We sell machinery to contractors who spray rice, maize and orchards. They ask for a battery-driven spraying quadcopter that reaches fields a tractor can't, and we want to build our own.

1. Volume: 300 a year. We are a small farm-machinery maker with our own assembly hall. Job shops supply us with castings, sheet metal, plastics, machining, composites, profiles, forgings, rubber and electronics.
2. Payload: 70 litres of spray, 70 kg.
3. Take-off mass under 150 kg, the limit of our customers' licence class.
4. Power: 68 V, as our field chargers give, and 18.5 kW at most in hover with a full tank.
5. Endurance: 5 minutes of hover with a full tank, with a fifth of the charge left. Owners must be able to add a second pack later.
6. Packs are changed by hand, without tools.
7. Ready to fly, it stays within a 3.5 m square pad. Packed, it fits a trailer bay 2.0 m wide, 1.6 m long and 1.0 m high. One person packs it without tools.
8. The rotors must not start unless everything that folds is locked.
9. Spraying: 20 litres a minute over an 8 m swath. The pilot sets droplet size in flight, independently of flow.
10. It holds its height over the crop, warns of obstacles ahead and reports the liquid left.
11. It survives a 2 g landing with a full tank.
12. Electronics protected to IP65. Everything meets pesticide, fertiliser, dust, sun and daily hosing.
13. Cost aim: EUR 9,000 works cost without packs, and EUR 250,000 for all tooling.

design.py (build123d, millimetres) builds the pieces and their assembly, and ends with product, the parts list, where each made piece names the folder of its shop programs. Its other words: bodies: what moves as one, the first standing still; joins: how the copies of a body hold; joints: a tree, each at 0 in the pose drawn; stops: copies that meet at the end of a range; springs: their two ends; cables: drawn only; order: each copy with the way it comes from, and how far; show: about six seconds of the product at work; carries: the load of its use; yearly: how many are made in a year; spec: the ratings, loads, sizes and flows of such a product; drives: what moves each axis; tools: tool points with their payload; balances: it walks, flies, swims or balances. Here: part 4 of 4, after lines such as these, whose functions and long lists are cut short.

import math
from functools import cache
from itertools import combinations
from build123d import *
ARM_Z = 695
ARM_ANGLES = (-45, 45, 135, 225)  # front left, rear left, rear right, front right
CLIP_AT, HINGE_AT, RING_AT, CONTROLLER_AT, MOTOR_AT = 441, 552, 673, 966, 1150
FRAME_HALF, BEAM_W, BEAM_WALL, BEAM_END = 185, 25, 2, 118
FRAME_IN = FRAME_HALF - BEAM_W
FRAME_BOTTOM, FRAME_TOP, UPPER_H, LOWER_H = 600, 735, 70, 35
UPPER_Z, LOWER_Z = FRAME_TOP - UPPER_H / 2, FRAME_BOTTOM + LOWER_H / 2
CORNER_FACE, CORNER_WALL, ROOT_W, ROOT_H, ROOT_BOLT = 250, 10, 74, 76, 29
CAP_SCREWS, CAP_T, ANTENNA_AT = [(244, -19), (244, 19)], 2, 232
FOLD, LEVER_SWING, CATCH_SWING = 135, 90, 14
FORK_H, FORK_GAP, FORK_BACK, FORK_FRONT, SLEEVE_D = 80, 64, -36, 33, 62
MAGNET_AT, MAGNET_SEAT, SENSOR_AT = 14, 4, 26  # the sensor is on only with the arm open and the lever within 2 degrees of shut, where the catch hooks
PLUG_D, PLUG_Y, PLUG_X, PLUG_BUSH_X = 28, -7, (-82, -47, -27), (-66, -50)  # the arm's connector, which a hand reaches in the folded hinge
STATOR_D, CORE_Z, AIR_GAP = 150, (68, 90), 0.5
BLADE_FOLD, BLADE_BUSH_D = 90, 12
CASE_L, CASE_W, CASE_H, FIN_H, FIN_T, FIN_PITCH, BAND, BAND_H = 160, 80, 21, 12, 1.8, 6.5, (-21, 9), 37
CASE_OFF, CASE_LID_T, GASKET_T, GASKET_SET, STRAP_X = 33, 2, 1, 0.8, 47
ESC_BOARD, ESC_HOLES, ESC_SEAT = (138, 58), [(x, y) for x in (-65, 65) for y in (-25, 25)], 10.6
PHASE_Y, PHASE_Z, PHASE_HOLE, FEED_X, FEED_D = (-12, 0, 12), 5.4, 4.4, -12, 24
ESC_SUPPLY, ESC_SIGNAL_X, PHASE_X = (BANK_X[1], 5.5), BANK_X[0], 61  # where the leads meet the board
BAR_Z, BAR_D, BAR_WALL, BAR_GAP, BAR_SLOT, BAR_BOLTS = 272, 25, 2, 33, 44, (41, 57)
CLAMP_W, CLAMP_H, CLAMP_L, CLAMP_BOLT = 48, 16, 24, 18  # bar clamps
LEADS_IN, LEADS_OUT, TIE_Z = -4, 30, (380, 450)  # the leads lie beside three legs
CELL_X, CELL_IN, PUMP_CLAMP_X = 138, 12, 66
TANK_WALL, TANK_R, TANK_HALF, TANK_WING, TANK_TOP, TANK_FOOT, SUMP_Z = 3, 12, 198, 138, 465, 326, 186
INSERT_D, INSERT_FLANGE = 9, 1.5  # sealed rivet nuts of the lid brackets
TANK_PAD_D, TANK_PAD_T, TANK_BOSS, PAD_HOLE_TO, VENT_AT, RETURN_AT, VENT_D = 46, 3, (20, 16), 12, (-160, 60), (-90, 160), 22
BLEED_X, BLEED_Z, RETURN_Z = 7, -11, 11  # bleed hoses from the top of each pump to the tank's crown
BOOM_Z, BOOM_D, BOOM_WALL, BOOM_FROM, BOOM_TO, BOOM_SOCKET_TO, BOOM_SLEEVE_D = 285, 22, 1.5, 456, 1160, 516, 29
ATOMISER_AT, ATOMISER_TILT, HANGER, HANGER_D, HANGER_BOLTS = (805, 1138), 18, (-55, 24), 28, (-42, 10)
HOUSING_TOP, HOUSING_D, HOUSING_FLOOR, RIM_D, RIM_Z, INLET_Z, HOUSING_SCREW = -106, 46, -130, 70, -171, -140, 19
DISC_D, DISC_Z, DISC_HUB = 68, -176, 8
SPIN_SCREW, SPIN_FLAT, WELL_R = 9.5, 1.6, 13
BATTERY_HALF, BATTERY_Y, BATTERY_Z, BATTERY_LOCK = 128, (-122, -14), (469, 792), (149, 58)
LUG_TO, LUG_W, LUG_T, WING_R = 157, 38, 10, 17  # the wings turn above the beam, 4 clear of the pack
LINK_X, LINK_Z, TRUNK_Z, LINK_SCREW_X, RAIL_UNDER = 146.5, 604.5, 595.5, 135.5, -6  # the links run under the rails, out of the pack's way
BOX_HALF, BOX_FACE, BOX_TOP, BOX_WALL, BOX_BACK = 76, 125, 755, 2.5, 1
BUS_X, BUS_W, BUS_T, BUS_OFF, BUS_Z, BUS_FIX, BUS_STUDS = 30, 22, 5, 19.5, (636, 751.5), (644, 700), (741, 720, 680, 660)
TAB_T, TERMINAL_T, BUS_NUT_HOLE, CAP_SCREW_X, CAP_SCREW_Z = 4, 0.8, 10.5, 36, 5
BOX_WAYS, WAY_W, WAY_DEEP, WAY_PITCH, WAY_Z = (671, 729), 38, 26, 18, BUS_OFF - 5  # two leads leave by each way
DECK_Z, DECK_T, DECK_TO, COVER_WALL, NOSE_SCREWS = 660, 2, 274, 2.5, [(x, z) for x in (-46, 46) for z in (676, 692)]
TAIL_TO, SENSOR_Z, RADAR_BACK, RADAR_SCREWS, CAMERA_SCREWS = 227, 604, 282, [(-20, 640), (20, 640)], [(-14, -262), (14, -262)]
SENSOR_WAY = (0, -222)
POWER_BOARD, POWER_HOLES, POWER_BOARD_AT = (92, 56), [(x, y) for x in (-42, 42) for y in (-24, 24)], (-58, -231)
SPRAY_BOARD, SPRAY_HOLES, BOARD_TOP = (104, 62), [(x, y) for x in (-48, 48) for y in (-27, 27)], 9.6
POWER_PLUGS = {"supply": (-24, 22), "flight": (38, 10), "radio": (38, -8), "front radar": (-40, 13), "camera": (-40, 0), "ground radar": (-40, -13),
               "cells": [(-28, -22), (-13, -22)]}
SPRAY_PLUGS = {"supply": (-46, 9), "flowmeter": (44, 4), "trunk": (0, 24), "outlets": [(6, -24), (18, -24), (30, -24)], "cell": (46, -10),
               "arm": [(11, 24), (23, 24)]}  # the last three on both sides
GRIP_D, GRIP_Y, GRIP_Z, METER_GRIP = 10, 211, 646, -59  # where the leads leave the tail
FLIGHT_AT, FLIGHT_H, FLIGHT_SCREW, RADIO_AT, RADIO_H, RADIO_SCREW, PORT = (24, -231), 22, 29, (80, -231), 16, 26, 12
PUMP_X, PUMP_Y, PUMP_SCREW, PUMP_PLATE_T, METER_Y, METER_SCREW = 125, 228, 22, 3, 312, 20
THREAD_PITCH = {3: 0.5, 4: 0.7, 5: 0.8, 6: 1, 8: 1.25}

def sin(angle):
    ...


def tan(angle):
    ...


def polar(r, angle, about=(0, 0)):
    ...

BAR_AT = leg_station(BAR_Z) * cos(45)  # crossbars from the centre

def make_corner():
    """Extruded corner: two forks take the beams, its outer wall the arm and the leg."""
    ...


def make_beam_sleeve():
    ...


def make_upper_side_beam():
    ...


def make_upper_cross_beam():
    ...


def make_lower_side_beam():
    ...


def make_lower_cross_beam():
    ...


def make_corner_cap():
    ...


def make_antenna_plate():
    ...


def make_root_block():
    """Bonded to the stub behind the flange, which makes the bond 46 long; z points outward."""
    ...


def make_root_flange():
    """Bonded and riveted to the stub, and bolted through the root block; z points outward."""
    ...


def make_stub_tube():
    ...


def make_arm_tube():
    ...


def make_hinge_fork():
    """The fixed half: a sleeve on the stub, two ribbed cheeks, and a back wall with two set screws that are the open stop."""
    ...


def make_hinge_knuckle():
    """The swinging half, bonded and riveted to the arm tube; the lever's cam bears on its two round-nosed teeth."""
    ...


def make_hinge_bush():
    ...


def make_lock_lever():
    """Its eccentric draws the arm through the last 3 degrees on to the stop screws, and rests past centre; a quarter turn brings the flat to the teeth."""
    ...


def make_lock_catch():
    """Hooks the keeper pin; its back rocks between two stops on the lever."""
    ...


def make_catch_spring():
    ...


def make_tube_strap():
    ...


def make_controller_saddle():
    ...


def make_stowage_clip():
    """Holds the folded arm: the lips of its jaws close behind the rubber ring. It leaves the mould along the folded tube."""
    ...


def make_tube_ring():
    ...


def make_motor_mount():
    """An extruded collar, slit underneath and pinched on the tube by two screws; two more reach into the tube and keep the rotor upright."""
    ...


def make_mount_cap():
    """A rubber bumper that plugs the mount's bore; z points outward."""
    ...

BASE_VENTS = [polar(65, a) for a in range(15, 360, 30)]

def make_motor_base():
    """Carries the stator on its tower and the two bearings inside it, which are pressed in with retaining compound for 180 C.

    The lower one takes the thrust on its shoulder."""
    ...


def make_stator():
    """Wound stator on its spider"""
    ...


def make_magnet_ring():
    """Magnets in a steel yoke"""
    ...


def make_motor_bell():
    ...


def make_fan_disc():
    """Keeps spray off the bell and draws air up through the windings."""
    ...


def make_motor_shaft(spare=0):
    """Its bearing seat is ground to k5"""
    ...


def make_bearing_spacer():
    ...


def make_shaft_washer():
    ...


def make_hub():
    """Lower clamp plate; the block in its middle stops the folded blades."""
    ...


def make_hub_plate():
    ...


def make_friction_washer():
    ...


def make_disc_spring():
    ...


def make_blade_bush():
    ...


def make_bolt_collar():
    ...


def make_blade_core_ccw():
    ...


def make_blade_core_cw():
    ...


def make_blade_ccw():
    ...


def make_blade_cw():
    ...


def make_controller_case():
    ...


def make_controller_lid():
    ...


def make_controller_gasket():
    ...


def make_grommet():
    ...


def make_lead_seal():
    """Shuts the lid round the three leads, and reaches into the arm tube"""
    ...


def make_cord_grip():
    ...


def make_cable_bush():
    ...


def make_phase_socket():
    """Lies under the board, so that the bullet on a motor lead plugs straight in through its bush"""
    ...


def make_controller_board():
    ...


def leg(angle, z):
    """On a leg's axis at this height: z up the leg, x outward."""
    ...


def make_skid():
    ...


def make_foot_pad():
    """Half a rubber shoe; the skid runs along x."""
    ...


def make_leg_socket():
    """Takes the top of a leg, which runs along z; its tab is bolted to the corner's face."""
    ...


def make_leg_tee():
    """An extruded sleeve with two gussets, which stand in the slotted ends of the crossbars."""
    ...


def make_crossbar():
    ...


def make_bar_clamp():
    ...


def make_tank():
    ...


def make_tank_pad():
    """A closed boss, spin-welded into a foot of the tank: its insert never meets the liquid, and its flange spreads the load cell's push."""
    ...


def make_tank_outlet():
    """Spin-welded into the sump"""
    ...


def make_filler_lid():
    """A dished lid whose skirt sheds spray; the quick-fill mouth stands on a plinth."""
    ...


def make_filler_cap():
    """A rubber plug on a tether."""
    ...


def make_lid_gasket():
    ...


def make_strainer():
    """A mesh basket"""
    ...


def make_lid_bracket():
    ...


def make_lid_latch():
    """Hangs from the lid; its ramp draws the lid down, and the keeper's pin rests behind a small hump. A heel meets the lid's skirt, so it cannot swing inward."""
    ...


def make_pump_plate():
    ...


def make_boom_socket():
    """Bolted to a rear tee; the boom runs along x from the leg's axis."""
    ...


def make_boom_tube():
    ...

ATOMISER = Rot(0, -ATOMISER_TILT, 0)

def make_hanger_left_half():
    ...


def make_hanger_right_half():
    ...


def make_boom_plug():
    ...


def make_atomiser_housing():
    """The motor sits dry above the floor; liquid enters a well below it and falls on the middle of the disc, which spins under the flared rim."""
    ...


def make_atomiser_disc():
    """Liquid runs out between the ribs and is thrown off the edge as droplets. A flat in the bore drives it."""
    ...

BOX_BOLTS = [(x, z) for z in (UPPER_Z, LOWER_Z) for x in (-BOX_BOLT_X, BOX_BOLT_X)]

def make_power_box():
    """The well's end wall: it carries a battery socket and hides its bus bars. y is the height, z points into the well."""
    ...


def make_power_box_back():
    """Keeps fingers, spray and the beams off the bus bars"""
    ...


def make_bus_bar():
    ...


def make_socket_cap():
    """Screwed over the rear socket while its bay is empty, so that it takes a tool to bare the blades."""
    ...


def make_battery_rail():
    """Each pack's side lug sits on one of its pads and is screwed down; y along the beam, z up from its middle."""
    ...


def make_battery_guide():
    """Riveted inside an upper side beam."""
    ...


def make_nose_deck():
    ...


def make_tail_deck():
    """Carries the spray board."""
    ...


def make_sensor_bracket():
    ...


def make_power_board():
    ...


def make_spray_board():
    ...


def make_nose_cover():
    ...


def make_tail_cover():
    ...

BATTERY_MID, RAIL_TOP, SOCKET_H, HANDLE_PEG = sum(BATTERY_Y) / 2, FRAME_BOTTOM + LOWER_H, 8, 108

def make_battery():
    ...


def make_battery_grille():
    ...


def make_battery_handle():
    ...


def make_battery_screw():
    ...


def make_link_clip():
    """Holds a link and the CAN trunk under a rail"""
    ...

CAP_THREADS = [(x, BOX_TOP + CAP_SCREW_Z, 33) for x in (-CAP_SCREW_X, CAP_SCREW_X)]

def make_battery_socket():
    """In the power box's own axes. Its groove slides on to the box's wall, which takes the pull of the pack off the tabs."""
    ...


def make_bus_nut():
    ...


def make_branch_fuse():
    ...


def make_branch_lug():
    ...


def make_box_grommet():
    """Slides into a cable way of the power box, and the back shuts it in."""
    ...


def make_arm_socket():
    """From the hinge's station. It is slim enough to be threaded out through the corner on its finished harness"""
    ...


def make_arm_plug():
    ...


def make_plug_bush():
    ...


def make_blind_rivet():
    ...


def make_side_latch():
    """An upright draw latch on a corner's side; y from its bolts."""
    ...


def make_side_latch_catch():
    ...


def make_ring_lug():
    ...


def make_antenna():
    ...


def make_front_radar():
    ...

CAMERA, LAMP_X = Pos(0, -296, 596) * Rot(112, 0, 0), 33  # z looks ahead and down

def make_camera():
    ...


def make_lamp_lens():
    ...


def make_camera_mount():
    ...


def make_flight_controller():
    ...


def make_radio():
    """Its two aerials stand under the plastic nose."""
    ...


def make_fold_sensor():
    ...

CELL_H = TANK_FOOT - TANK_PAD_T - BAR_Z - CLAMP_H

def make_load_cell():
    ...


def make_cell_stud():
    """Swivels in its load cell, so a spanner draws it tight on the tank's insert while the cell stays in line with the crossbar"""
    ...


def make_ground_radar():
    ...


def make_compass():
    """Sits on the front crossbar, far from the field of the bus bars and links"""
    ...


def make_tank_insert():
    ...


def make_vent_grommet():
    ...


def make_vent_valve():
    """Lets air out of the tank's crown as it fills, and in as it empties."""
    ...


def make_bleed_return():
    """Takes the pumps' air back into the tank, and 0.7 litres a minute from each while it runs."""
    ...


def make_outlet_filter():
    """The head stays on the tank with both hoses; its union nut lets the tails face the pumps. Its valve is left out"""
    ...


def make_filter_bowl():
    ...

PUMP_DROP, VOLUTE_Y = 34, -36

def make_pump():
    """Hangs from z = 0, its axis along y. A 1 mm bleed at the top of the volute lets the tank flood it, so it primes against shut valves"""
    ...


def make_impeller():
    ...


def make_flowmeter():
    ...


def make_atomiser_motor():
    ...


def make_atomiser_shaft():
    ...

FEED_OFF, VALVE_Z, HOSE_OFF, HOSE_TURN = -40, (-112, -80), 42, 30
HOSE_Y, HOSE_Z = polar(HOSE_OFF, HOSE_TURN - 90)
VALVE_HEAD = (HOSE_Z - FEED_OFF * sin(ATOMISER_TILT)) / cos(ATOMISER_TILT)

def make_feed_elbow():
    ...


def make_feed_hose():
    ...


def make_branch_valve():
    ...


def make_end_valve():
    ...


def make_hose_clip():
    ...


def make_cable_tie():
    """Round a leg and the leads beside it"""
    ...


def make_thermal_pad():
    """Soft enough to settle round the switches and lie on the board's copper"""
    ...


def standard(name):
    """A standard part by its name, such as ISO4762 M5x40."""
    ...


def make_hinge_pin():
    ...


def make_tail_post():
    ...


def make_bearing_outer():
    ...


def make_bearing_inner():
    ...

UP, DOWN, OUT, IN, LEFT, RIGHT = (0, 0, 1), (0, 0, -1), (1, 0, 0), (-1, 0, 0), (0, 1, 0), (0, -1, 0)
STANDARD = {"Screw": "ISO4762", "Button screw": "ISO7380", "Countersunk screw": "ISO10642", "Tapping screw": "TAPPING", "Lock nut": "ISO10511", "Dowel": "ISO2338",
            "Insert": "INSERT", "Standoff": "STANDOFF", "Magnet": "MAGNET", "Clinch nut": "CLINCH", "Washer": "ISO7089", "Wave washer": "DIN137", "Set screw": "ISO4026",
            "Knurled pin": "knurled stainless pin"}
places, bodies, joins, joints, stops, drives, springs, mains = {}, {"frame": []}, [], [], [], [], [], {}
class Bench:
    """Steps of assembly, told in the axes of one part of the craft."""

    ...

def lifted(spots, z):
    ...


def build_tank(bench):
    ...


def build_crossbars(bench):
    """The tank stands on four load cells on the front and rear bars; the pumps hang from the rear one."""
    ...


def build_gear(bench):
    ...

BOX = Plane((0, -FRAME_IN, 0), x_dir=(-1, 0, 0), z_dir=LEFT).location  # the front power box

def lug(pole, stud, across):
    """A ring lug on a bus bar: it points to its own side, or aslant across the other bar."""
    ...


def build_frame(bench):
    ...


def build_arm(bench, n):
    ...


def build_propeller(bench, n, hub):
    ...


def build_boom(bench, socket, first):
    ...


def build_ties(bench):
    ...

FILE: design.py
def build_covers(bench):
    bench.put("Nose cover", way=RIGHT, travel=170)
    bench.screws("Button screw M4x8", [(x, -DECK_TO - COVER_WALL, z) for x, z in NOSE_SCREWS], RIGHT)
    sensors = bench.aside()
    bracket = sensors.put("Sensor bracket")
    sensors.put("Grommet", Pos(*SENSOR_WAY, SENSOR_Z), DOWN, join=(bracket, "snap"))
    unit = [sensors.copy("Camera mount"), sensors.copy("Camera", CAMERA), *[sensors.copy("Lamp lens", CAMERA * Pos(x, 0, 23)) for x in (-LAMP_X, LAMP_X)]]
    sensors.step(unit, DOWN)
    sensors.screws("Button screw M4x8", lifted(CAMERA_SCREWS, SENSOR_Z + DECK_T), UP)
    sensors.put("Front radar", Pos(0, -RADAR_BACK, 658) * Rot(90, 0, 0), RIGHT)
    sensors.screws("Button screw M4x8", [(x, DECK_T - RADAR_BACK, z) for x, z in RADAR_SCREWS], LEFT)
    bench.fit("sensors", sensors, RIGHT, 60)
    bench.screws("Lock nut M5", [(x, -FRAME_HALF - DECK_T, z) for x, z in BOX_BOLTS[2:]], RIGHT)
    bench.put("Tail cover", way=LEFT, travel=120)
    bench.screws("Button screw M5x10", [(x, TAIL_TO + COVER_WALL, z) for x, z in BOX_BOLTS[:2]], LEFT)
    cap = bench.at(Pos(0, FRAME_IN - 17, BOX_TOP))
    cap.put("Socket cap")
    cap.screws("Button screw M3x10", [(x, -19.5, CAP_SCREW_Z) for x in (-CAP_SCREW_X, CAP_SCREW_X)], RIGHT)
    pack = [bench.copy("Battery"), bench.copy("Battery handle", Pos(0, BATTERY_MID - 12, 0)),
            *[bench.copy("Battery grille", Plane((side * (BATTERY_HALF - 4), BATTERY_MID, 722), x_dir=LEFT, z_dir=(side, 0, 0)).location) for side in (1, -1)]]
    bench.step(pack, UP, 360)
    joins.extend([part, pack[0], "press"] for part in pack[2:])
    bench.screws("Button screw M5x10", [(x, BATTERY_MID - 12, BATTERY_Z[1] + 9) for x in (-HANDLE_PEG, HANDLE_PEG)], UP)
    for side in (1, -1):
        bench.put("Battery screw", Pos(side * BATTERY_LOCK[0], -BATTERY_LOCK[1], RAIL_TOP + LUG_T), travel=130)


craft = Bench()
build_tank(craft)
build_crossbars(craft)
build_gear(craft)
ring_frame = craft.aside()
build_frame(ring_frame)
craft.fit("frame ring", ring_frame, UP, 80)
ARMS = [craft.at(Rot(0, 0, angle) * Pos(0, 0, ARM_Z)) for angle in ARM_ANGLES]
hubs = [build_arm(arm, n) for n, arm in enumerate(ARMS, 1)]
BOOMS = [craft.at(Rot(0, 0, angle) * Pos(0, 0, BOOM_Z)) for angle in ARM_ANGLES[1:3]]
for boom, angle, first in zip(BOOMS, ARM_ANGLES[1:3], (1, 3)):
    build_boom(boom, mains[angle], first)
build_ties(craft)
build_covers(craft)
for n, (arm, hub) in enumerate(zip(ARMS, hubs), 1):
    build_propeller(arm.at(Pos(MOTOR_AT, 0, 0), f"rotor {n}"), n, hub)


# ---------------------------------------------------------------- cables and hoses
# Rail 68 V, 275 A in loaded hover, 611 A for seconds: the pack, switched and fused inside, through the front socket to the bus bars; two 25 mm2 links feed the rear bars.
#   Four speed controllers (68 A in hover; each measures its current and holds it to 150 A): a red and a black 16 mm2 lead from the nearest bars, by way of
#   the plug in the arm's hinge; three 10 mm2 phase leads with bullets from each stator.
#   Power board (0.5 A) and spray board (10.5 A): a 2.5 mm2 twin lead each, behind a 15 A fuse on the bar.
# Rails 12 V, 1 A each: the power board's three converters, to flight controller and radio (on a fuse of their own), to radars and compass, and to camera and lamps.
#   The spray board and each speed controller have a converter of their own for flowmeter and gate drivers.
# Rails 3.3 V, 0.2 A: a regulator on each board, for its logic, load cells and rear fold sensors. Rail 5 V, 0.5 A: the flight controller, to antennas and front fold sensors.
# Pumps (2.2 A each) and atomisers (1.5 A each) have their drivers built in: a four-core lead from the spray board brings steady 68 V behind a 3 A fuse
#   and a PWM speed signal, and takes the tacho back. That board also reads flowmeter and rear load cells.
# One CAN trunk joins flight controller and spray board; each speed controller and fold sensor is wired, through its arm's plug, to the nearer of the two.
#   The bus ends in 120 ohms on the power board and on the spray board. The compass takes 12 V and CAN from the terrain radar's second socket.
# The radio gives the pilot's commands to the flight controller by a serial lead (SBUS and UART), and again over CAN through the power board.
# The rotors sense their position by back-EMF and have no brakes. The pack's switch or the remote's stop command cuts the drives; an open arm lock blocks the start.
# The supply floats: no pole is joined to the frame.
# Each power box is shut with its harness on, whose arm sockets are then threaded out through the corners. Each controller is shut with its leads on;
#   they are threaded down the arm tube, and their crimped contacts are then clicked into the arm plug.
RED, DARK, HOSE = "#d8303c plastic", "black rubber", "white plastic"
SOCKET_BACK, PLUG_BACK, LINK_DROP, TRUNK_DROP, BLEED_BACK = HINGE_AT + PLUG_X[0], HINGE_AT + PLUG_X[2], 104, 119, 330
cables = []


def way_along(bench, *points):
    return [(bench.body, Vector(bench.point(*p))) for p in points]


def lead(d, finish, corners):
    """A cable in straight runs, with bends of four diameters' radius where there is room."""
    runs = [b - a for (_, a), (_, b) in zip(corners, corners[1:])]
    wants = [0, *[4 * d * tan(a.get_angle(b) / 2) for a, b in zip(runs, runs[1:])], 0]
    room = [min(1, (run.length - 0.5) / (a + b + 1e-9)) for run, a, b in zip(runs, wants, wants[1:])]
    backs = [want * min(room[max(k - 1, 0):k + 1]) for k, want in enumerate(wants)]
    through = []
    for k, run in enumerate(runs):
        way = run.normalized()
        for (body, at), back in ((corners[k], backs[k]), (corners[k + 1], -backs[k + 1])):
            if not through or (at + way * back - Vector(through[-1][1])).length > 1.5:
                through.append([body, [round(v, 2) for v in at + way * back], [round(v, 4) for v in way]])
    cables.append({"d": d, "finish": finish, "through": through})


def on_power_board(plug, z):
    """From a plug straight up to this height."""
    x, y = (a + b for a, b in zip(POWER_BOARD_AT, plug))
    return way_along(craft, (x, y, DECK_Z + BOARD_TOP), (x, y, z))


def on_spray_board(plug, side=1, out=214):
    """From a plug straight back; side 1 mirrors it to the craft's left."""
    return way_along(craft, *[(side * plug[0], y, UPPER_Z + plug[1]) for y in (FRAME_HALF + BOARD_TOP, out)])


def down_arm(n, x, pad, phase, lane):
    """From the speed controller's board to the plug in the hinge. Two loose turns in the tube hold the 60 mm that folding draws out."""
    feed, y = CONTROLLER_AT + x, 6 if pad else 13
    coil = [(HINGE_AT + 300 - 25 * k, *polar(19, phase + 90 * k)) for k in range(9)]
    outer = way_along(ARMS[n - 1].at(body=f"arm {n}"), (feed, -GASKET_SET - CASE_OFF - CASE_LID_T - ESC_SEAT + 1.6, pad), (feed, y, pad), (feed - 60, y, pad), *coil,
                      (HINGE_AT + 65, lane, pad), (HINGE_AT + 45, lane, pad))
    return outer + way_along(ARMS[n - 1], (PLUG_BACK, lane, pad))


def from_lug(box, pole, stud, across):
    """From a lug's barrel out through a grommet of the power box; a lead that crosses passes behind the other bar's lugs."""
    barrel = way_along(box.at(lug(pole, stud, across)), (24, 0, 5), (32, 0, 5))
    hole = min((y + side * WAY_PITCH / 2 for y in BOX_WAYS for side in (1, -1)), key=lambda y: abs(y - BUS_STUDS[stud]))
    if not across:
        return barrel[:1] + way_along(box, (pole * 100, hole, WAY_Z))
    return barrel + way_along(box, (-pole * 28, BUS_STUDS[stud] + 12 * pole, 6.5), (-pole * 64, hole, WAY_Z), (-pole * 100, hole, WAY_Z))


def on_module(at, height, column, row, z):
    """From this height straight down into a socket of the flight controller or the radio."""
    return way_along(craft, *[(at[0] + column * PORT, at[1] + row * PORT, level) for level in (z, DECK_Z + DECK_T + height - 4)])


BOXES = [craft.at(Rot(0, 0, turn) * BOX) for turn in (0, 180)]
for n, (arm, angle) in enumerate(zip(ARMS, ARM_ANGLES), 1):
    box, near = BOXES[sin(angle) > 0], 1 if n % 2 == 0 else -1  # the pole on this arm's side of its box
    end = craft.at(Rot(0, 0, 0 if sin(angle) < 0 else 180))
    for pole, finish in ((1, RED), (-1, DARK)):
        pad, z = ESC_SUPPLY[1] * pole, ESC_SUPPLY[1] * pole * near
        stub = way_along(arm, (SOCKET_BACK, -8, pad), (HINGE_AT - 130, -8, pad), *[(HINGE_AT - 215, pad - 3, 0)] * (pad != z), (CORNER_FACE, -3, z), (190, 0, z))  # a pair that changes sides takes half a twist
        lead(8, finish, down_arm(n, ESC_SUPPLY[0], pad, 90 * pole, -8))
        lead(8, finish, stub + from_lug(box, pole, 2 if pole == near else 3, pole != near)[::-1])
    for z, vent in zip(PHASE_Y[::-1], BASE_VENTS[7:10]):
        y, (x1, y1) = -GASKET_SET - CASE_OFF - CASE_LID_T - PHASE_Z, vent
        lead(6, DARK, way_along(arm.at(body=f"arm {n}"), (CONTROLLER_AT + PHASE_X, y, z), (CONTROLLER_AT + CASE_L / 2 + 12, y, z), (MOTOR_AT + x1, y1, z), (MOTOR_AT + x1, y1, CORE_Z[0] - 4)))
    lead(4, DARK, down_arm(n, ESC_SIGNAL_X, 0, 180, -16))
    loop = [(HINGE_AT + x, y, z) for x, y, z in ((SENSOR_AT + 10, -23, 0), (85, -23, 0), (85, -10, 16), (45, -4, 14))]
    lead(2.5, DARK, way_along(arm.at(body=f"arm {n}"), *loop) + way_along(arm, (PLUG_BACK, 0, 7)))
    for k, (d, pin, lane) in enumerate(((4, (3, 0), (9, 0)), (2.5, (0, 7), (0, 13)))):  # signal lead and fold sensor, over the beam to the nose or the tail
        x = -near * (94 + 6 * k)
        goal = way_along(craft, (x * 0.9, -204 - 6 * k, 742)) + on_module(FLIGHT_AT, FLIGHT_H, -near, 1 - k, 724)
        if sin(angle) > 0:
            goal = way_along(end, (x * 0.8, -196, 742), (x * 0.5, -212, 738)) + on_spray_board(SPRAY_PLUGS["arm"][k], near)[::-1]
        lead(d, DARK, way_along(arm, (SOCKET_BACK, *pin), (SOCKET_BACK - 10, *pin), (HINGE_AT - 130, *lane), (184, *lane)) + way_along(end, (x, -134, 742)) + goal)

for pole, finish in ((1, RED), (-1, DARK)):  # links between the front and the rear bars: down beside the corners, and through the clips under the rails
    half = [(112, WAY_Z - FRAME_IN, BUS_STUDS[1]), (LINK_X, -LINK_DROP, BUS_STUDS[1]), (LINK_X, -LINK_DROP, LINK_Z)]
    beside = [(pole * x, way * y, z) for way in (1, -1) for x, y, z in half[::way]]
    lead(10, finish, from_lug(BOXES[0], pole, 1, True)[:-1] + way_along(craft, *beside) + from_lug(BOXES[1], pole, 1, False)[:1])
BRANCHES = {1: [(63, 741, WAY_Z), (69, 739.6, WAY_Z), (88, 739.6, WAY_Z)],
            -1: [(-11, 741, WAY_Z), (-2, 741, WAY_Z), (16, 740, 6), (38, 735, 6), (54, 734, WAY_Z), (63, 734, WAY_Z), (69, 736.4, WAY_Z), (94, 736.4, WAY_Z)]}
for box in BOXES:
    for pole, finish in ((1, RED), (-1, DARK)):  # supply of the power board and the spray board, from the branch fuse and the branch lug
        k, (x, y) = 3 * (1 - pole), POWER_PLUGS["supply"]
        goal = way_along(box, (88 + k, 746, -46)) + on_power_board((x + 2.5 * pole, y), 700)[::-1]
        if box is BOXES[1]:
            x, y = SPRAY_PLUGS["supply"]
            goal = way_along(box, (76 + k, 744, -42), (56 + k, 730, -56)) + on_spray_board((x, y + 2.5 * pole), -1, 216)[::-1]
        lead(3, finish, way_along(box, *BRANCHES[pole], (88 + k, 748, -6)) + goal)
trunk = [(-LINK_X, way * y, z) for way in (-1, 1) for y, z in ((TRUNK_DROP, TRUNK_Z), (TRUNK_DROP, 724))[::way]]
lead(4, DARK, on_module(FLIGHT_AT, FLIGHT_H, 0, 1, 736)[::-1] + way_along(craft, (-108, -196, 748), (-108, -140, 748), *trunk, (-92, 132, 744), (-80, 196, 746), (-20, 216, 740))
     + on_spray_board(SPRAY_PLUGS["trunk"], out=216)[::-1])  # CAN trunk
for n, side, row in ((1, 1, 0), (4, -1, -1)):  # antennas, down through the corners
    lead(2.5, DARK, way_along(ARMS[n - 1], (ANTENNA_AT - 11, 0, FRAME_TOP + CAP_T - ARM_Z), (ANTENNA_AT - 11, 0, 9), (188, -7, 9))
         + way_along(craft, (side * 106, -130, 752), (side * 100, -206, 752)) + on_module(FLIGHT_AT, FLIGHT_H, 0, row, 740))
lead(4, DARK, on_power_board(POWER_PLUGS["flight"], 712) + on_module(FLIGHT_AT, FLIGHT_H, -1, -1, 712))  # 12 V, CAN and the front load cells
lead(3, DARK, on_power_board(POWER_PLUGS["radio"], 712) + way_along(craft, (0, -260, 712), (RADIO_AT[0], -260, 712)) + on_module(RADIO_AT, RADIO_H, 0, 0, 712))  # 12 V, CAN and video
lead(3, DARK, on_module(RADIO_AT, RADIO_H, -1, 0, 704)[::-1] + on_module(FLIGHT_AT, FLIGHT_H, 1, -1, 704))  # commands and telemetry
for k, (plug, goal) in enumerate((("front radar", [(0, -250, 654), (0, -RADAR_BACK + 1, 655)]), ("camera", [(0, -222, 590), (0, -246, 580), (0, -270, 596)]))):
    lead(3, DARK, on_power_board(POWER_PLUGS[plug], 688) + way_along(craft, (-116, -208 - 4 * k, 688), (-116, -208 - 4 * k, 650), (0, -216 - 6 * k, 650), *goal))


def down_leg(angle, y):
    """Along the side of a leg, from its socket to the crossbars."""
    return [p for z, x in ((585, 1.45), (520, 1.3), (480, 1), (350, 1)) for p in way_along(craft.at(leg(angle, z)), (LEADS_IN, y * x, 0))]


SENSOR_LEADS = [[(200, -306, 256), (190, -296, 212), (120, -298, 204), (84, -312, 240), (96, -310, 300), (CELL_X - 22, -BAR_AT + CELL_IN, 304)],
                [(230, -310, 262), (90, -316, 250), (50, -BAR_AT - 10, 249), (27, -BAR_AT - 10, 249)],
                [(230, -314, 268), (40, -322, 262), (-36, -322, 248), (-90, -300, 214), (-170, -298, 212), (-204, -304, 250), (-190, -304, 300), (-CELL_X - 22, -BAR_AT + CELL_IN, 304)]]
for k, (plug, goal) in enumerate(zip((POWER_PLUGS["cells"][0], POWER_PLUGS["ground radar"], POWER_PLUGS["cells"][1]), SENSOR_LEADS)):
    lead(4, DARK, on_power_board(plug, 692) + way_along(craft, (-116, -222 - 5 * k, 692), (-116, -222 - 5 * k, 636), (110, -214 - 5 * k, 640), (150, -204 - 3 * k, 626))
         + down_leg(-45, 6 * (2 - k) - LEADS_OUT) + way_along(craft, (262 - 3 * k, -306 - 3 * k, 280), *goal))
lead(3, DARK, way_along(craft.at(Pos(0, -BAR_AT, BAR_Z)), (-27, 18, -CLAMP_H - 7), (-48, 18, -CLAMP_H - 7), (-48, 18, CLAMP_H + 6), (1 - CLAMP_L / 2, 4, CLAMP_H + 6)))  # compass

for side, boom, angle in zip((1, -1), BOOMS, ARM_ANGLES[1:3]):
    mirrored = lambda *points: way_along(craft, *[(side * x, y, z) for x, y, z in points])
    plugs = [*SPRAY_PLUGS["outlets"], SPRAY_PLUGS["cell"]]
    from_tail = lambda k: on_spray_board(plugs[k], side, GRIP_Y) + mirrored((plugs[k][0], GRIP_Y, 610 + 5 * k), (140, 214, 612 + 5 * k)) + down_leg(angle, side * (LEADS_OUT - 4 * (3 - k)))
    for k, x in enumerate(ATOMISER_AT):
        z = 11 * k - 5.5
        lead(4, DARK, from_tail(k) + way_along(boom, (BOOM_FROM - 18, side * (32 + 4 * k), 20), (BOOM_FROM - 8, side * 30, z / 3), (BOOM_FROM - 6, 0, z / 3), (BOOM_FROM + 12, 0, z / 3), (BOOM_FROM + 120, 0, z), (x - 20, 0, z), (x + 1, 0, z / 2))
             + way_along(boom.at(Pos(x, 0, 0) * ATOMISER), (0, 0, -34), (0, 0, HOUSING_FLOOR + 30)))
    lead(4, DARK, from_tail(2) + mirrored((236, 312, 300), (226, 312, 232), (200, PUMP_Y, 219), (PUMP_X + 33, PUMP_Y, 219)))
    lead(4, DARK, from_tail(3) + mirrored((214, 312, 312), (CELL_X + 22, BAR_AT - CELL_IN, 304)))
    low = BAR_Z - CLAMP_H - PUMP_PLATE_T
    lead(12, HOSE, mirrored((13, 30, SUMP_Z - 34), (13, 120, SUMP_Z - 34), (13, PUMP_Y, low - PUMP_DROP), (PUMP_X - 52, PUMP_Y, low - PUMP_DROP)))
    tail, crown = side * RETURN_AT[0] + BLEED_X, TANK_TOP + RETURN_Z  # the bleed hose rises all the way, so air leaves the pump by itself
    lead(6, HOSE, mirrored((PUMP_X - 51, PUMP_Y, low + BLEED_Z), (34, PUMP_Y, low + BLEED_Z), (26, PUMP_Y + 6, 294), (BLEED_X - side * 30, BLEED_BACK, 312),
                           (tail, BLEED_BACK, 448), (tail, 210, crown), (tail, RETURN_AT[1] + 17, crown)))
    lead(12, HOSE, mirrored((PUMP_X + VOLUTE_Y, PUMP_Y, low - 70), (PUMP_X + VOLUTE_Y, PUMP_Y, 118), (22, METER_Y, 118), (22, METER_Y, low - 42)))
    heads = [x + (ATOMISER * Pos(FEED_OFF, 0, VALVE_HEAD)).position.X for x in ATOMISER_AT]
    lead(12, HOSE, mirrored((40, METER_Y, low - 24), (120, METER_Y, low - 24), (290, 345, low - 24)) + way_along(boom, (545, HOSE_Y, HOSE_Z), (heads[0] - 12, HOSE_Y, HOSE_Z)))
    lead(12, HOSE, way_along(boom, (heads[0] + 12, HOSE_Y, HOSE_Z), (heads[1] - 12, HOSE_Y, HOSE_Z)))
lead(4, DARK, on_spray_board(SPRAY_PLUGS["flowmeter"], -1, 218) + way_along(craft, (METER_GRIP, GRIP_Y, 674), (METER_GRIP, GRIP_Y, 630), (0, 338, 470), (0, 345, 236), (0, METER_Y + 16, 236)))  # flowmeter


def copies(piece, shape=None):
    shape = shape or standard(pieces[piece]["bought"])
    return [place * shape for place in places[piece]]


def made(name, material, finish, **more):
    return {name: {"folder": name.lower().replace(" ", "_"), "material": material, "finish": finish, **more}}


def bought(name, what, finish, grams, material=None, **more):
    return {name: {"bought": what, "finish": finish, "grams": grams, **({"material": material} if material else {}), **more}}


def thread(d, at, way, length, male=False, pitch=None):
    return {"male": male, "d": d, "pitch": pitch or THREAD_PITCH[d], "from": list(at), "to": [a + w * length for a, w in zip(at, way)]}


AL, AL_PROFILE, AL_HARD, AL_SHEET, NYLON = "aluminium 6061-T6", "aluminium 6063-T6", "aluminium 7075-T6", "aluminium 5052-H32", "PA6-GF30"
BLACK, GRAPHITE, BLACK_PLASTIC, GREY_PLASTIC, CARBON = "#333338 anodised aluminium", "#48484f anodised aluminium", "#303035 plastic", "#d6d6dc plastic", "#45454b plastic"
BATTERY = "smart lithium battery pack in a hard case, 18S 68 V 35 Ah, 350 A rated, 650 A peak, with fuse, protection board, thermistors and switch"
CAMERA_UNIT, PUMP = "FPV camera with two LED lamps 12 V 10 W", "magnet-coupled impeller pump 12 L/min at 2.5 bar, brushless motor with driver 68 V 150 W, 11000 rpm, PWM input and tacho output"
SPINNER = "sealed brushless motor 2830 with driver 68 V 100 W, 12000 rpm, PWM input and tacho output"
BEARING = "sealed deep-groove ball bearing 6004-2RS C3, 20 x 42 x 12"
TUBING = "roll-wrapped and ground carbon tube"  # ordered to h9, with an insulating ply where it is bonded to aluminium
CONNECTOR = "keyed latching cable connector IP67, two 6 mm contacts and six signal pins, 100 V, 100 A rated, 200 A peak"
CELL = "load cell 200 kg with overload stop and swivelling M8 stud, 1 kOhm bridge 3.3 V"
FILTER = "suction filter 50 mesh with M24 union nut, sealing ring, and a valve that shuts as its bowl is unscrewed"
SIDE_LATCH = "aluminium draw latch 150 mm with safety catch"
pieces = {
    **made("Corner", AL, BLACK), **made("Upper side beam", AL, BLACK), **made("Upper cross beam", AL, BLACK), **made("Lower side beam", AL, BLACK),
    **made("Lower cross beam", AL, BLACK), **made("Beam sleeve", AL, "aluminium"), **made("Corner cap", AL_SHEET, BLACK), **made("Antenna plate", AL_SHEET, "#cfcfd6 paint"),
    **made("Root block", AL, BLACK), **made("Root flange", AL, BLACK),
    **made("Hinge fork", AL_HARD, BLACK), **made("Hinge knuckle", AL_HARD, BLACK), **made("Lock lever", AL_HARD, BLACK),
    **made("Lock catch", AL, "#d8303c anodised aluminium"), **made("Catch spring", "stainless steel 304", "stainless steel"),
    **made("Stowage clip", NYLON, BLACK_PLASTIC), **made("Tube strap", NYLON, BLACK_PLASTIC), **made("Controller saddle", NYLON, BLACK_PLASTIC),
    **made("Tube ring", "rubber EPDM", "black rubber"),
    **made("Motor mount", AL, BLACK), **made("Mount cap", "rubber EPDM", "black rubber"), **made("Motor base", AL, BLACK), **made("Motor bell", AL, GRAPHITE),
    **made("Fan disc", NYLON, "#303035 plastic"), **made("Motor shaft", "alloy steel 42CrMo4", "zinc steel"), **made("Bearing spacer", AL, "aluminium"),
    **made("Shaft washer", "stainless steel 303", "stainless steel"),
    **made("Hub", AL_HARD, BLACK), **made("Hub plate", AL_HARD, BLACK), **made("Friction washer", "phenolic laminate", BLACK_PLASTIC),
    **made("Blade bush", "stainless steel 303", "stainless steel"), **made("Bolt collar", "stainless steel 303", "stainless steel"),
    **made("Blade CW", NYLON, "#55555e plastic"), **made("Blade CCW", NYLON, "#55555e plastic"),  # glass-filled nylon
    **made("Blade core CW", NYLON, "#55555e plastic"), **made("Blade core CCW", NYLON, "#55555e plastic"),
    **made("Controller case", AL_PROFILE, BLACK), **made("Controller lid", AL_SHEET, BLACK), **made("Controller gasket", "silicone", "black rubber"),
    **made("Controller board", "FR4", "green"), **made("Lead seal", "rubber EPDM", "black rubber"),
    **made("Skid", AL, BLACK), **made("Foot pad", "rubber EPDM", "black rubber"), **made("Leg socket", AL, BLACK), **made("Leg tee", AL, BLACK), **made("Crossbar", AL, BLACK),
    **made("Bar clamp", AL, BLACK),
    **made("Tank", "HDPE", "#dedbe0 plastic"), **made("Tank outlet", "HDPE", "#dedbe0 plastic"), **made("Filler lid", NYLON, BLACK_PLASTIC),
    **made("Filler cap", "rubber EPDM", "#e8404e plastic"), **made("Lid gasket", "foam", "black rubber"), **made("Lid bracket", "stainless steel 304", "blackened steel"),
    **made("Lid latch", AL, BLACK), **made("Tank pad", "HDPE", BLACK_PLASTIC), **made("Pump plate", AL_SHEET, BLACK),
    **made("Boom socket", AL, BLACK), **made("Hanger left half", NYLON, "#3a3a40 plastic"), **made("Hanger right half", NYLON, "#3a3a40 plastic"),
    **made("Atomiser housing", NYLON, "#3a3a40 plastic"),
    **made("Atomiser disc", "acetal (POM)", BLACK_PLASTIC),
    **made("Power box", "PA6-GF30 V0", BLACK_PLASTIC), **made("Power box back", "PC V0", BLACK_PLASTIC), **made("Bus bar", "copper", "tin"),
    **made("Socket cap", "PA6-GF30 V0", BLACK_PLASTIC), **made("Battery rail", AL, BLACK), **made("Battery guide", AL, BLACK),
    **made("Nose deck", AL_SHEET, BLACK), **made("Tail deck", AL_SHEET, BLACK), **made("Sensor bracket", AL_SHEET, BLACK),
    **made("Power board", "FR4", "green"), **made("Spray board", "FR4", "green"), **made("Nose cover", "ASA", GREY_PLASTIC), **made("Tail cover", "ASA", GREY_PLASTIC),
    **bought("Stub tube", f"{TUBING} 55 x 51, cut to 265 and drilled", CARBON, 138), **bought("Arm tube", f"{TUBING} 55 x 51, cut to 614 and drilled", CARBON, 315),
    **bought("Boom tube", f"{TUBING} 22 x 19, cut to 704 and drilled", CARBON, 105),
    **bought("Stator", "wound stator 150 x 22 with 36 coils on insulated 0.2 mm laminations, 68 V, 4.3 kW rated, 10 kW peak, leads with 6 mm bullets", "copper", 1350), **bought("Magnet ring", "ring of 42 neodymium magnets N42SH in a steel yoke, 160 x 151 x 22", "steel", 330),
    **bought("Bearing outer ring", BEARING, "steel", 45, "bearing steel 100Cr6"), **bought("Bearing inner ring", BEARING, "steel", 24, "bearing steel 100Cr6"),
    **bought("Hinge pin", "hardened stainless shoulder screw ISO 7379 10 x 80, M8", "stainless steel", 62, "stainless steel 17-4PH", threads=[thread(8, (0, 0, -FORK_H), DOWN, 13, True)]),
    **bought("Hinge bush", "wrapped steel bush with PTFE lining ISO 3547, 10 x 12 x 10", "steel", 2.5),
    **bought("Fold sensor", "potted programmable Hall switch 3.3 to 5 V, set to 5.6 mT", BLACK_PLASTIC, 4), **bought("Grommet", "rubber grommet 27 x 22", "black rubber", 2, "rubber EPDM"),
    **bought("Cable bush", "rubber sleeve grommet 8 x 6", "black rubber", 0.5, "rubber EPDM"), **bought("Thermal pad", "soft thermal gap pad 5 mm, 5 W/mK, insulating", "#8fa3b8 plastic", 24, "silicone"),
    **bought("Battery", BATTERY, "#a9a9b2 plastic", 16300, threads=[thread(5, (x, BATTERY_MID - 12, BATTERY_Z[1] + 6), DOWN, 10) for x in (-HANDLE_PEG, HANDLE_PEG)]), **bought("Battery handle", BATTERY, BLACK_PLASTIC, 120), **bought("Battery grille", BATTERY, BLACK_PLASTIC, 40),
    **bought("Battery screw", "stainless wing screw M8 with long grip and nylon locking patch", BLACK_PLASTIC, 28, threads=[thread(8, (0, 0, 0), DOWN, 20, True)]),
    **bought("Battery socket", "blade battery connector 100 V, 400 A rated, 700 A peak", BLACK_PLASTIC, 130, threads=[thread(3, at, DOWN, 8) for at in CAP_THREADS]),
    **bought("Ring lug", "sleeved crimp ring lug M5, 16 to 25 mm2", "tin", 8, "copper"),
    **bought("Branch fuse", "sealed in-line fuse 15 A 125 V DC on an M8 ring terminal", BLACK_PLASTIC, 7), **bought("Branch lug", "sleeved crimp ring lug M8, 2.5 mm2", "tin", 2, "copper"),
    **bought("Bus nut", "steel self-clinching nut M8", "zinc steel", 4, "steel C45", threads=[thread(8, (0, 0, -1.4), UP, 6.9)]),
    **bought("Box grommet", "split slide-in grommet 38 x 25 for two leads", "black rubber", 6, "rubber EPDM"), **bought("Link clip", "hinged double cable clip 10 / 4", BLACK_PLASTIC, 2, "PA6"),
    **bought("Arm socket", CONNECTOR, BLACK_PLASTIC, 32), **bought("Arm plug", CONNECTOR, BLACK_PLASTIC, 28), **bought("Plug bush", "split rubber bush 51 x 28", "black rubber", 26, "rubber EPDM"),
    **bought("Phase socket", "right-angle solder socket for a 6 mm bullet, 170 A peak", "brass", 3, "brass C360"),
    **bought("Blind rivet", "closed-end blind rivet ISO 16585, 4.8 x 12", "blackened steel", 2, "stainless steel 304"),
    **bought("Disc spring", "disc spring DIN 2093 C 25, 25 x 12.2 x 0.7", "stainless steel", 2, "stainless spring steel 301", flexible=True),
    **bought("Side latch", SIDE_LATCH, BLACK, 65), **bought("Side latch catch", SIDE_LATCH, "#d8303c plastic", 12),
    **bought("Antenna", "helical RTK satellite antenna 5 V", "#dcdce2 plastic", 35, threads=[thread(5, (0, 0, 0), UP, 10)]),
    **bought("Front radar", "obstacle radar 12 V 4 W", "#34343b plastic", 110, threads=[thread(4, (x, z - 658, 0), UP, 8) for x, z in RADAR_SCREWS]),
    **bought("Ground radar", "terrain radar 12 V 3 W with two CAN sockets", BLACK_PLASTIC, 55, threads=[thread(5, (0, y, 0), DOWN, 10) for y in (-CLAMP_BOLT, CLAMP_BOLT)]),
    **bought("Compass", "potted CAN compass module 12 V 0.3 W", BLACK, 18),
    **bought("Camera", CAMERA_UNIT, "#141416 plastic", 110), **bought("Lamp lens", CAMERA_UNIT, "white plastic", 2),
    **bought("Camera mount", CAMERA_UNIT, "#8c8c94 plastic", 50, threads=[thread(4, (*at, SENSOR_Z), DOWN, 8) for at in CAMERA_SCREWS]),
    **bought("Flight controller", "sealed flight controller with damped IMU, barometer and RTK receiver 12 V 5 W", "#55555e paint", 120),
    **bought("Radio", "sealed radio and video link module with two aerials 12 V 4 W", BLACK, 84),
    **bought("Tail post", "hexagon spacer M5 x 40, tapped through", "stainless steel", 11, "stainless steel 304", threads=[thread(5, (0, 0, 0), UP, TAIL_TO - FRAME_HALF - DECK_T)]),
    **bought("Load cell", CELL, BLACK, 110, threads=[thread(5, (0, y, 0), UP, 10) for y in (-CLAMP_BOLT, CLAMP_BOLT)]),
    **bought("Cell stud", CELL, "blackened steel", 30, threads=[thread(8, (0, 0, CELL_H), UP, 11, True)]),
    **bought("Tank insert", "closed-end rivet nut M6 with a sealing ring under its head", "stainless steel", 6, "stainless steel 316", threads=[thread(6, (0, 0, INSERT_FLANGE), DOWN, 14.5)]),
    **bought("Outlet filter", FILTER, BLACK_PLASTIC, 60, "PP", threads=[thread(24, (0, 0, 0), UP, 12, True, 1.5)]),
    **bought("Filter bowl", FILTER, BLACK_PLASTIC, 30, "PP"), **bought("Bleed return", "push-in tank elbow with two 4 mm tails", BLACK_PLASTIC, 9, "PP"),
    **bought("Vent valve", "float vent valve 10 mm bore, push-in", BLACK_PLASTIC, 9, "PP"), **bought("Vent grommet", "tank grommet 22 x 16", "black rubber", 3, "rubber EPDM"),
    **bought("Cord grip", "split strain-relief bush for a 4 mm lead, hole 10", BLACK_PLASTIC, 0.5, "TPE"), **bought("Cable tie", "cable tie 4.8 x 200", BLACK_PLASTIC, 1, "PA6", flexible=True),
    **bought("Strainer", "filler strainer basket 30 mesh", "white plastic", 45, "PP"),
    **bought("Pump", PUMP, BLACK_PLASTIC, 380, threads=[thread(5, (x, 0, 0), DOWN, 10) for x in (-PUMP_SCREW, PUMP_SCREW)]), **bought("Pump impeller", PUMP, "white plastic", 60),
    **bought("Flowmeter", "two-channel electromagnetic flowmeter 12 V 1 W", BLACK_PLASTIC, 130, threads=[thread(5, (x, 0, 0), DOWN, 10) for x in (-METER_SCREW, METER_SCREW)]),
    **bought("Atomiser motor", SPINNER, BLACK, 70, threads=[thread(3, (0, y, 0), UP, 7) for y in (-SPIN_SCREW, SPIN_SCREW)]),
    **bought("Atomiser shaft", SPINNER, "stainless steel", 11, threads=[thread(4, (0, 0, DISC_Z - HOUSING_FLOOR + 1), DOWN, 8, True)]),
    **bought("Feed elbow", "push-in hose elbow 8 mm", "#3a3a40 plastic", 4, "PP"), **bought("Feed hose", "polyurethane hose 12 x 8", "white plastic", 2, "TPU", tube=12),
    **bought("Branch valve", "anti-drip diaphragm valve with branch, 8 mm tails, opens at 0.3 bar", BLACK_PLASTIC, 14, "PP"),
    **bought("End valve", "anti-drip diaphragm valve, 8 mm tails, opens at 0.3 bar", BLACK_PLASTIC, 12, "PP"),
    **bought("Hose clip", "double pipe clip 22 / 12", BLACK_PLASTIC, 5, "PA6"), **bought("Boom plug", "tube end plug 22", "#3a3a40 plastic", 3, "TPE"),
    **{name: {"bought": f"{STANDARD[kind]} {name[len(kind) + 1:]}", "finish": "stainless steel"} for name in places for kind in STANDARD if name.rpartition(" ")[0] == kind},
    **{name: {"bought": f"INSERT {name.split()[1]}", "finish": "brass"} for name in places if name.startswith("Insert")},
}

if __name__ == "__main__":
    assembly = Compound(children=[
        *copies("Corner", make_corner()),  # Corner
        *copies("Upper side beam", make_upper_side_beam()),  # Upper side beam
        *copies("Upper cross beam", make_upper_cross_beam()),  # Upper cross beam
        *copies("Lower side beam", make_lower_side_beam()),  # Lower side beam
        *copies("Lower cross beam", make_lower_cross_beam()),  # Lower cross beam
        *copies("Beam sleeve", make_beam_sleeve()),  # Beam sleeve
        *copies("Corner cap", make_corner_cap()),  # Corner cap
        *copies("Antenna plate", make_antenna_plate()),  # Antenna plate
        *copies("Root block", make_root_block()),  # Root block
        *copies("Root flange", make_root_flange()),  # Root flange
        *copies("Hinge fork", make_hinge_fork()),  # Hinge fork
        *copies("Hinge knuckle", make_hinge_knuckle()),  # Hinge knuckle
        *copies("Lock lever", make_lock_lever()),  # Lock lever
        *copies("Lock catch", make_lock_catch()),  # Lock catch
        *copies("Catch spring", make_catch_spring()),  # Catch spring
        *copies("Stowage clip", make_stowage_clip()),  # Stowage clip
        *copies("Tube strap", make_tube_strap()),  # Tube strap
        *copies("Controller saddle", make_controller_saddle()),  # Controller saddle
        *copies("Tube ring", make_tube_ring()),  # Tube ring
        *copies("Motor mount", make_motor_mount()),  # Motor mount
        *copies("Mount cap", make_mount_cap()),  # Mount cap
        *copies("Motor base", make_motor_base()),  # Motor base
        *copies("Motor bell", make_motor_bell()),  # Motor bell
        *copies("Fan disc", make_fan_disc()),  # Fan disc
        *copies("Motor shaft", make_motor_shaft()),  # Motor shaft
        *copies("Bearing spacer", make_bearing_spacer()),  # Bearing spacer
        *copies("Shaft washer", make_shaft_washer()),  # Shaft washer
        *copies("Hub", make_hub()),  # Hub
        *copies("Hub plate", make_hub_plate()),  # Hub plate
        *copies("Friction washer", make_friction_washer()),  # Friction washer
        *copies("Blade bush", make_blade_bush()),  # Blade bush

        *copies("Bolt collar", make_bolt_collar()),  # Bolt collar
        *copies("Blade CW", make_blade_cw()),  # Blade CW
        *copies("Blade CCW", make_blade_ccw()),  # Blade CCW
        *copies("Blade core CW", make_blade_core_cw()),  # Blade core CW
        *copies("Blade core CCW", make_blade_core_ccw()),  # Blade core CCW
        *copies("Controller case", make_controller_case()),  # Controller case
        *copies("Controller lid", make_controller_lid()),  # Controller lid
        *copies("Controller gasket", make_controller_gasket()),  # Controller gasket
        *copies("Controller board", make_controller_board()),  # Controller board
        *copies("Lead seal", make_lead_seal()),  # Lead seal
        *copies("Skid", make_skid()),  # Skid
        *copies("Foot pad", make_foot_pad()),  # Foot pad
        *copies("Leg socket", make_leg_socket()),  # Leg socket
        *copies("Leg tee", make_leg_tee()),  # Leg tee
        *copies("Crossbar", make_crossbar()),  # Crossbar
        *copies("Bar clamp", make_bar_clamp()),  # Bar clamp
        *copies("Tank", make_tank()),  # Tank
        *copies("Tank outlet", make_tank_outlet()),  # Tank outlet
        *copies("Filler lid", make_filler_lid()),  # Filler lid
        *copies("Filler cap", make_filler_cap()),  # Filler cap
        *copies("Lid gasket", make_lid_gasket()),  # Lid gasket
        *copies("Lid bracket", make_lid_bracket()),  # Lid bracket
        *copies("Lid latch", make_lid_latch()),  # Lid latch
        *copies("Tank pad", make_tank_pad()),  # Tank pad
        *copies("Pump plate", make_pump_plate()),  # Pump plate
        *copies("Boom socket", make_boom_socket()),  # Boom socket
        *copies("Hanger left half", make_hanger_left_half()),  # Hanger left half
        *copies("Hanger right half", make_hanger_right_half()),  # Hanger right half
        *copies("Atomiser housing", make_atomiser_housing()),  # Atomiser housing
        *copies("Atomiser disc", make_atomiser_disc()),  # Atomiser disc
        *copies("Power box", make_power_box()),  # Power box
        *copies("Power box back", make_power_box_back()),  # Power box back
        *copies("Bus bar", make_bus_bar()),  # Bus bar
        *copies("Socket cap", make_socket_cap()),  # Socket cap
        *copies("Battery rail", make_battery_rail()),  # Battery rail
        *copies("Battery guide", make_battery_guide()),  # Battery guide
        *copies("Nose deck", make_nose_deck()),  # Nose deck
        *copies("Tail deck", make_tail_deck()),  # Tail deck
        *copies("Sensor bracket", make_sensor_bracket()),  # Sensor bracket
        *copies("Power board", make_power_board()),  # Power board
        *copies("Spray board", make_spray_board()),  # Spray board
        *copies("Nose cover", make_nose_cover()),  # Nose cover
        *copies("Tail cover", make_tail_cover()),  # Tail cover
        *copies("Stub tube", make_stub_tube()),  # Stub tube
        *copies("Arm tube", make_arm_tube()),  # Arm tube
        *copies("Boom tube", make_boom_tube()),  # Boom tube
        *copies("Stator", make_stator()),  # Stator
        *copies("Magnet ring", make_magnet_ring()),  # Magnet ring
        *copies("Bearing outer ring", make_bearing_outer()),  # Bearing outer ring
        *copies("Bearing inner ring", make_bearing_inner()),  # Bearing inner ring
        *copies("Hinge pin", make_hinge_pin()),  # Hinge pin
        *copies("Hinge bush", make_hinge_bush()),  # Hinge bush
        *copies("Fold sensor", make_fold_sensor()),  # Fold sensor
        *copies("Grommet", make_grommet()),  # Grommet
        *copies("Cable bush", make_cable_bush()),  # Cable bush
        *copies("Thermal pad", make_thermal_pad()),  # Thermal pad
        *copies("Battery", make_battery()),  # Battery
        *copies("Battery handle", make_battery_handle()),  # Battery handle
        *copies("Battery grille", make_battery_grille()),  # Battery grille
        *copies("Battery screw", make_battery_screw()),  # Battery screw
        *copies("Battery socket", make_battery_socket()),  # Battery socket
        *copies("Ring lug", make_ring_lug()),  # Ring lug
        *copies("Branch fuse", make_branch_fuse()),  # Branch fuse
        *copies("Branch lug", make_branch_lug()),  # Branch lug
        *copies("Bus nut", make_bus_nut()),  # Bus nut
        *copies("Box grommet", make_box_grommet()),  # Box grommet
        *copies("Link clip", make_link_clip()),  # Link clip
        *copies("Arm socket", make_arm_socket()),  # Arm socket
        *copies("Arm plug", make_arm_plug()),  # Arm plug
        *copies("Plug bush", make_plug_bush()),  # Plug bush
        *copies("Phase socket", make_phase_socket()),  # Phase socket
        *copies("Blind rivet", make_blind_rivet()),  # Blind rivet
        *copies("Disc spring", make_disc_spring()),  # Disc spring
        *copies("Side latch", make_side_latch()),  # Side latch
        *copies("Side latch catch", make_side_latch_catch()),  # Side latch catch
        *copies("Antenna", make_antenna()),  # Antenna
        *copies("Front radar", make_front_radar()),  # Front radar
        *copies("Ground radar", make_ground_radar()),  # Ground radar
        *copies("Compass", make_compass()),  # Compass
        *copies("Camera", make_camera()),  # Camera
        *copies("Lamp lens", make_lamp_lens()),  # Lamp lens
        *copies("Camera mount", make_camera_mount()),  # Camera mount
        *copies("Flight controller", make_flight_controller()),  # Flight controller
        *copies("Radio", make_radio()),  # Radio
        *copies("Tail post", make_tail_post()),  # Tail post
        *copies("Load cell", make_load_cell()),  # Load cell
        *copies("Cell stud", make_cell_stud()),  # Cell stud
        *copies("Tank insert", make_tank_insert()),  # Tank insert
        *copies("Outlet filter", make_outlet_filter()),  # Outlet filter
        *copies("Filter bowl", make_filter_bowl()),  # Filter bowl
        *copies("Bleed return", make_bleed_return()),  # Bleed return
        *copies("Vent valve", make_vent_valve()),  # Vent valve
        *copies("Vent grommet", make_vent_grommet()),  # Vent grommet
        *copies("Cord grip", make_cord_grip()),  # Cord grip
        *copies("Cable tie", make_cable_tie()),  # Cable tie
        *copies("Strainer", make_strainer()),  # Strainer
        *copies("Pump", make_pump()),  # Pump
        *copies("Pump impeller", make_impeller()),  # Pump impeller
        *copies("Flowmeter", make_flowmeter()),  # Flowmeter
        *copies("Atomiser motor", make_atomiser_motor()),  # Atomiser motor
        *copies("Atomiser shaft", make_atomiser_shaft()),  # Atomiser shaft
        *copies("Feed elbow", make_feed_elbow()),  # Feed elbow
        *copies("Feed hose", make_feed_hose()),  # Feed hose
        *copies("Branch valve", make_branch_valve()),  # Branch valve
        *copies("End valve", make_end_valve()),  # End valve
        *copies("Hose clip", make_hose_clip()),  # Hose clip
        *copies("Boom plug", make_boom_plug()),  # Boom plug
        *copies("Button screw M3x10"),  # Button screw M3x10
        *copies("Button screw M4x10"),  # Button screw M4x10
        *copies("Button screw M4x20"),  # Button screw M4x20
        *copies("Button screw M4x35"),  # Button screw M4x35
        *copies("Button screw M4x45"),  # Button screw M4x45
        *copies("Button screw M4x8"),  # Button screw M4x8
        *copies("Button screw M5x10"),  # Button screw M5x10
        *copies("Button screw M5x35"),  # Button screw M5x35
        *copies("Button screw M5x40"),  # Button screw M5x40
        *copies("Button screw M5x8"),  # Button screw M5x8
        *copies("Button screw M6x12"),  # Button screw M6x12
        *copies("Button screw M8x16"),  # Button screw M8x16
        *copies("Clinch nut M3"),  # Clinch nut M3
        *copies("Clinch nut M4"),  # Clinch nut M4
        *copies("Countersunk screw M4x12"),  # Countersunk screw M4x12
        *copies("Dowel 4x12"),  # Dowel 4x12
        *copies("Insert M4x8"),  # Insert M4x8
        *copies("Insert M8x12"),  # Insert M8x12
        *copies("Knurled pin 4x36"),  # Knurled pin 4x36
        *copies("Knurled pin 4x42"),  # Knurled pin 4x42
        *copies("Knurled pin 4x45"),  # Knurled pin 4x45
        *copies("Knurled pin 6x70"),  # Knurled pin 6x70
        *copies("Lock nut M4"),  # Lock nut M4
        *copies("Lock nut M5"),  # Lock nut M5
        *copies("Lock nut M8"),  # Lock nut M8
        *copies("Magnet 8x14"),  # Magnet 8x14
        *copies("Screw M3x6"),  # Screw M3x6
        *copies("Screw M3x8"),  # Screw M3x8
        *copies("Screw M4x20"),  # Screw M4x20
        *copies("Screw M4x50"),  # Screw M4x50
        *copies("Screw M5x20"),  # Screw M5x20
        *copies("Screw M5x40"),  # Screw M5x40
        *copies("Screw M5x45"),  # Screw M5x45
        *copies("Screw M5x50"),  # Screw M5x50
        *copies("Screw M5x8"),  # Screw M5x8
        *copies("Screw M6x18"),  # Screw M6x18
        *copies("Screw M6x35"),  # Screw M6x35
        *copies("Screw M6x45"),  # Screw M6x45
        *copies("Screw M8x20"),  # Screw M8x20
        *copies("Screw M8x40"),  # Screw M8x40
        *copies("Set screw M5x20"),  # Set screw M5x20
        *copies("Standoff M3x8"),  # Standoff M3x8
        *copies("Tapping screw 2.9x13"),  # Tapping screw 2.9x13
        *copies("Washer M4"),  # Washer M4
        *copies("Wave washer M5"),  # Wave washer M5
        *copies("Wave washer M8"),  # Wave washer M8
    ])

ROTORS = {f"rotor {n}": 720 * (-1) ** n for n in range(1, 5)}
SPRAYING = {drive["joint"]: 2160 for drive in drives if drive["joint"] not in ROTORS}
PUMP_Z, VALVE = BAR_Z - CLAMP_H - PUMP_PLATE_T - PUMP_DROP, BOOMS[0].at(Pos(ATOMISER_AT[1], 0, 0) * ATOMISER)
FLOWS = [  # between these, the spray runs in hoses
    {"of": "water", "bar": 0.05, "in": [0, 0, SUMP_Z + 2], "out": [13, 43, SUMP_Z - 34], "bore": 5},  # from the sump through the filter
    {"of": "water", "bar": 2, "in": [PUMP_X - 64, PUMP_Y, PUMP_Z], "out": [PUMP_X + VOLUTE_Y, PUMP_Y, PUMP_Z - 48], "bore": 4},  # through a pump
    {"of": "air", "bar": 0.02, "in": [RETURN_AT[0] + BLEED_X, RETURN_AT[1] + 23, TANK_TOP + RETURN_Z], "out": [*RETURN_AT, TANK_TOP - 8], "bore": 2},  # from a bleed hose into the tank
    {"of": "water", "bar": 2, "in": VALVE.point(FEED_OFF, HOSE_Y, VALVE_HEAD), "out": VALVE.point(-11, 0, INLET_Z), "bore": 4},  # through a valve to the disc
    {"of": "air", "bar": 0.001, "in": [VENT_AT[0] + 11, VENT_AT[1], TANK_TOP + 9], "out": [*VENT_AT, TANK_TOP - 9], "bore": 7}]  # through the vent
product = {
    "name": "Folding crop-spraying quadcopter, 70 litre class",
    "yearly": 300,
    "pieces": pieces, "bodies": bodies, "joins": joins, "joints": joints, "stops": stops, "springs": springs, "drives": drives, "cables": cables, "order": craft.steps,
    "balances": True,
    "tools": [{"on": "Tank-1", "at": [0, 0, 360], "payload_kg": 70}],
    "carries": [{"on": ["Tank-1"], "newtons": 700}],
    "show": [
        {"move": {**ROTORS, **SPRAYING}, "seconds": 3, "steady": True},
        {"move": {f"blade {n}{letter}": way * BLADE_FOLD for n in range(1, 5) for letter, way in (("a", -1), ("b", 1))}, "seconds": 0.8},
        {"move": {f"catch {n}": CATCH_SWING for n in range(1, 5)}, "seconds": 0.2},
        {"move": {f"lock {n}": LEVER_SWING for n in range(1, 5)}, "seconds": 0.5},
        {"move": {f"fold {n}": FOLD for n in range(1, 5)}, "seconds": 1.8}],
    "spec": {"grams": 72000,  # an estimate: dry, with the battery, leads and hoses
             "ip": 65,  # speed controllers and modules are sealed; the two boards under the covers are coated in silicone and have sealed plugs
             "volts": 68, "watts": 18500, "flows": FLOWS},
}
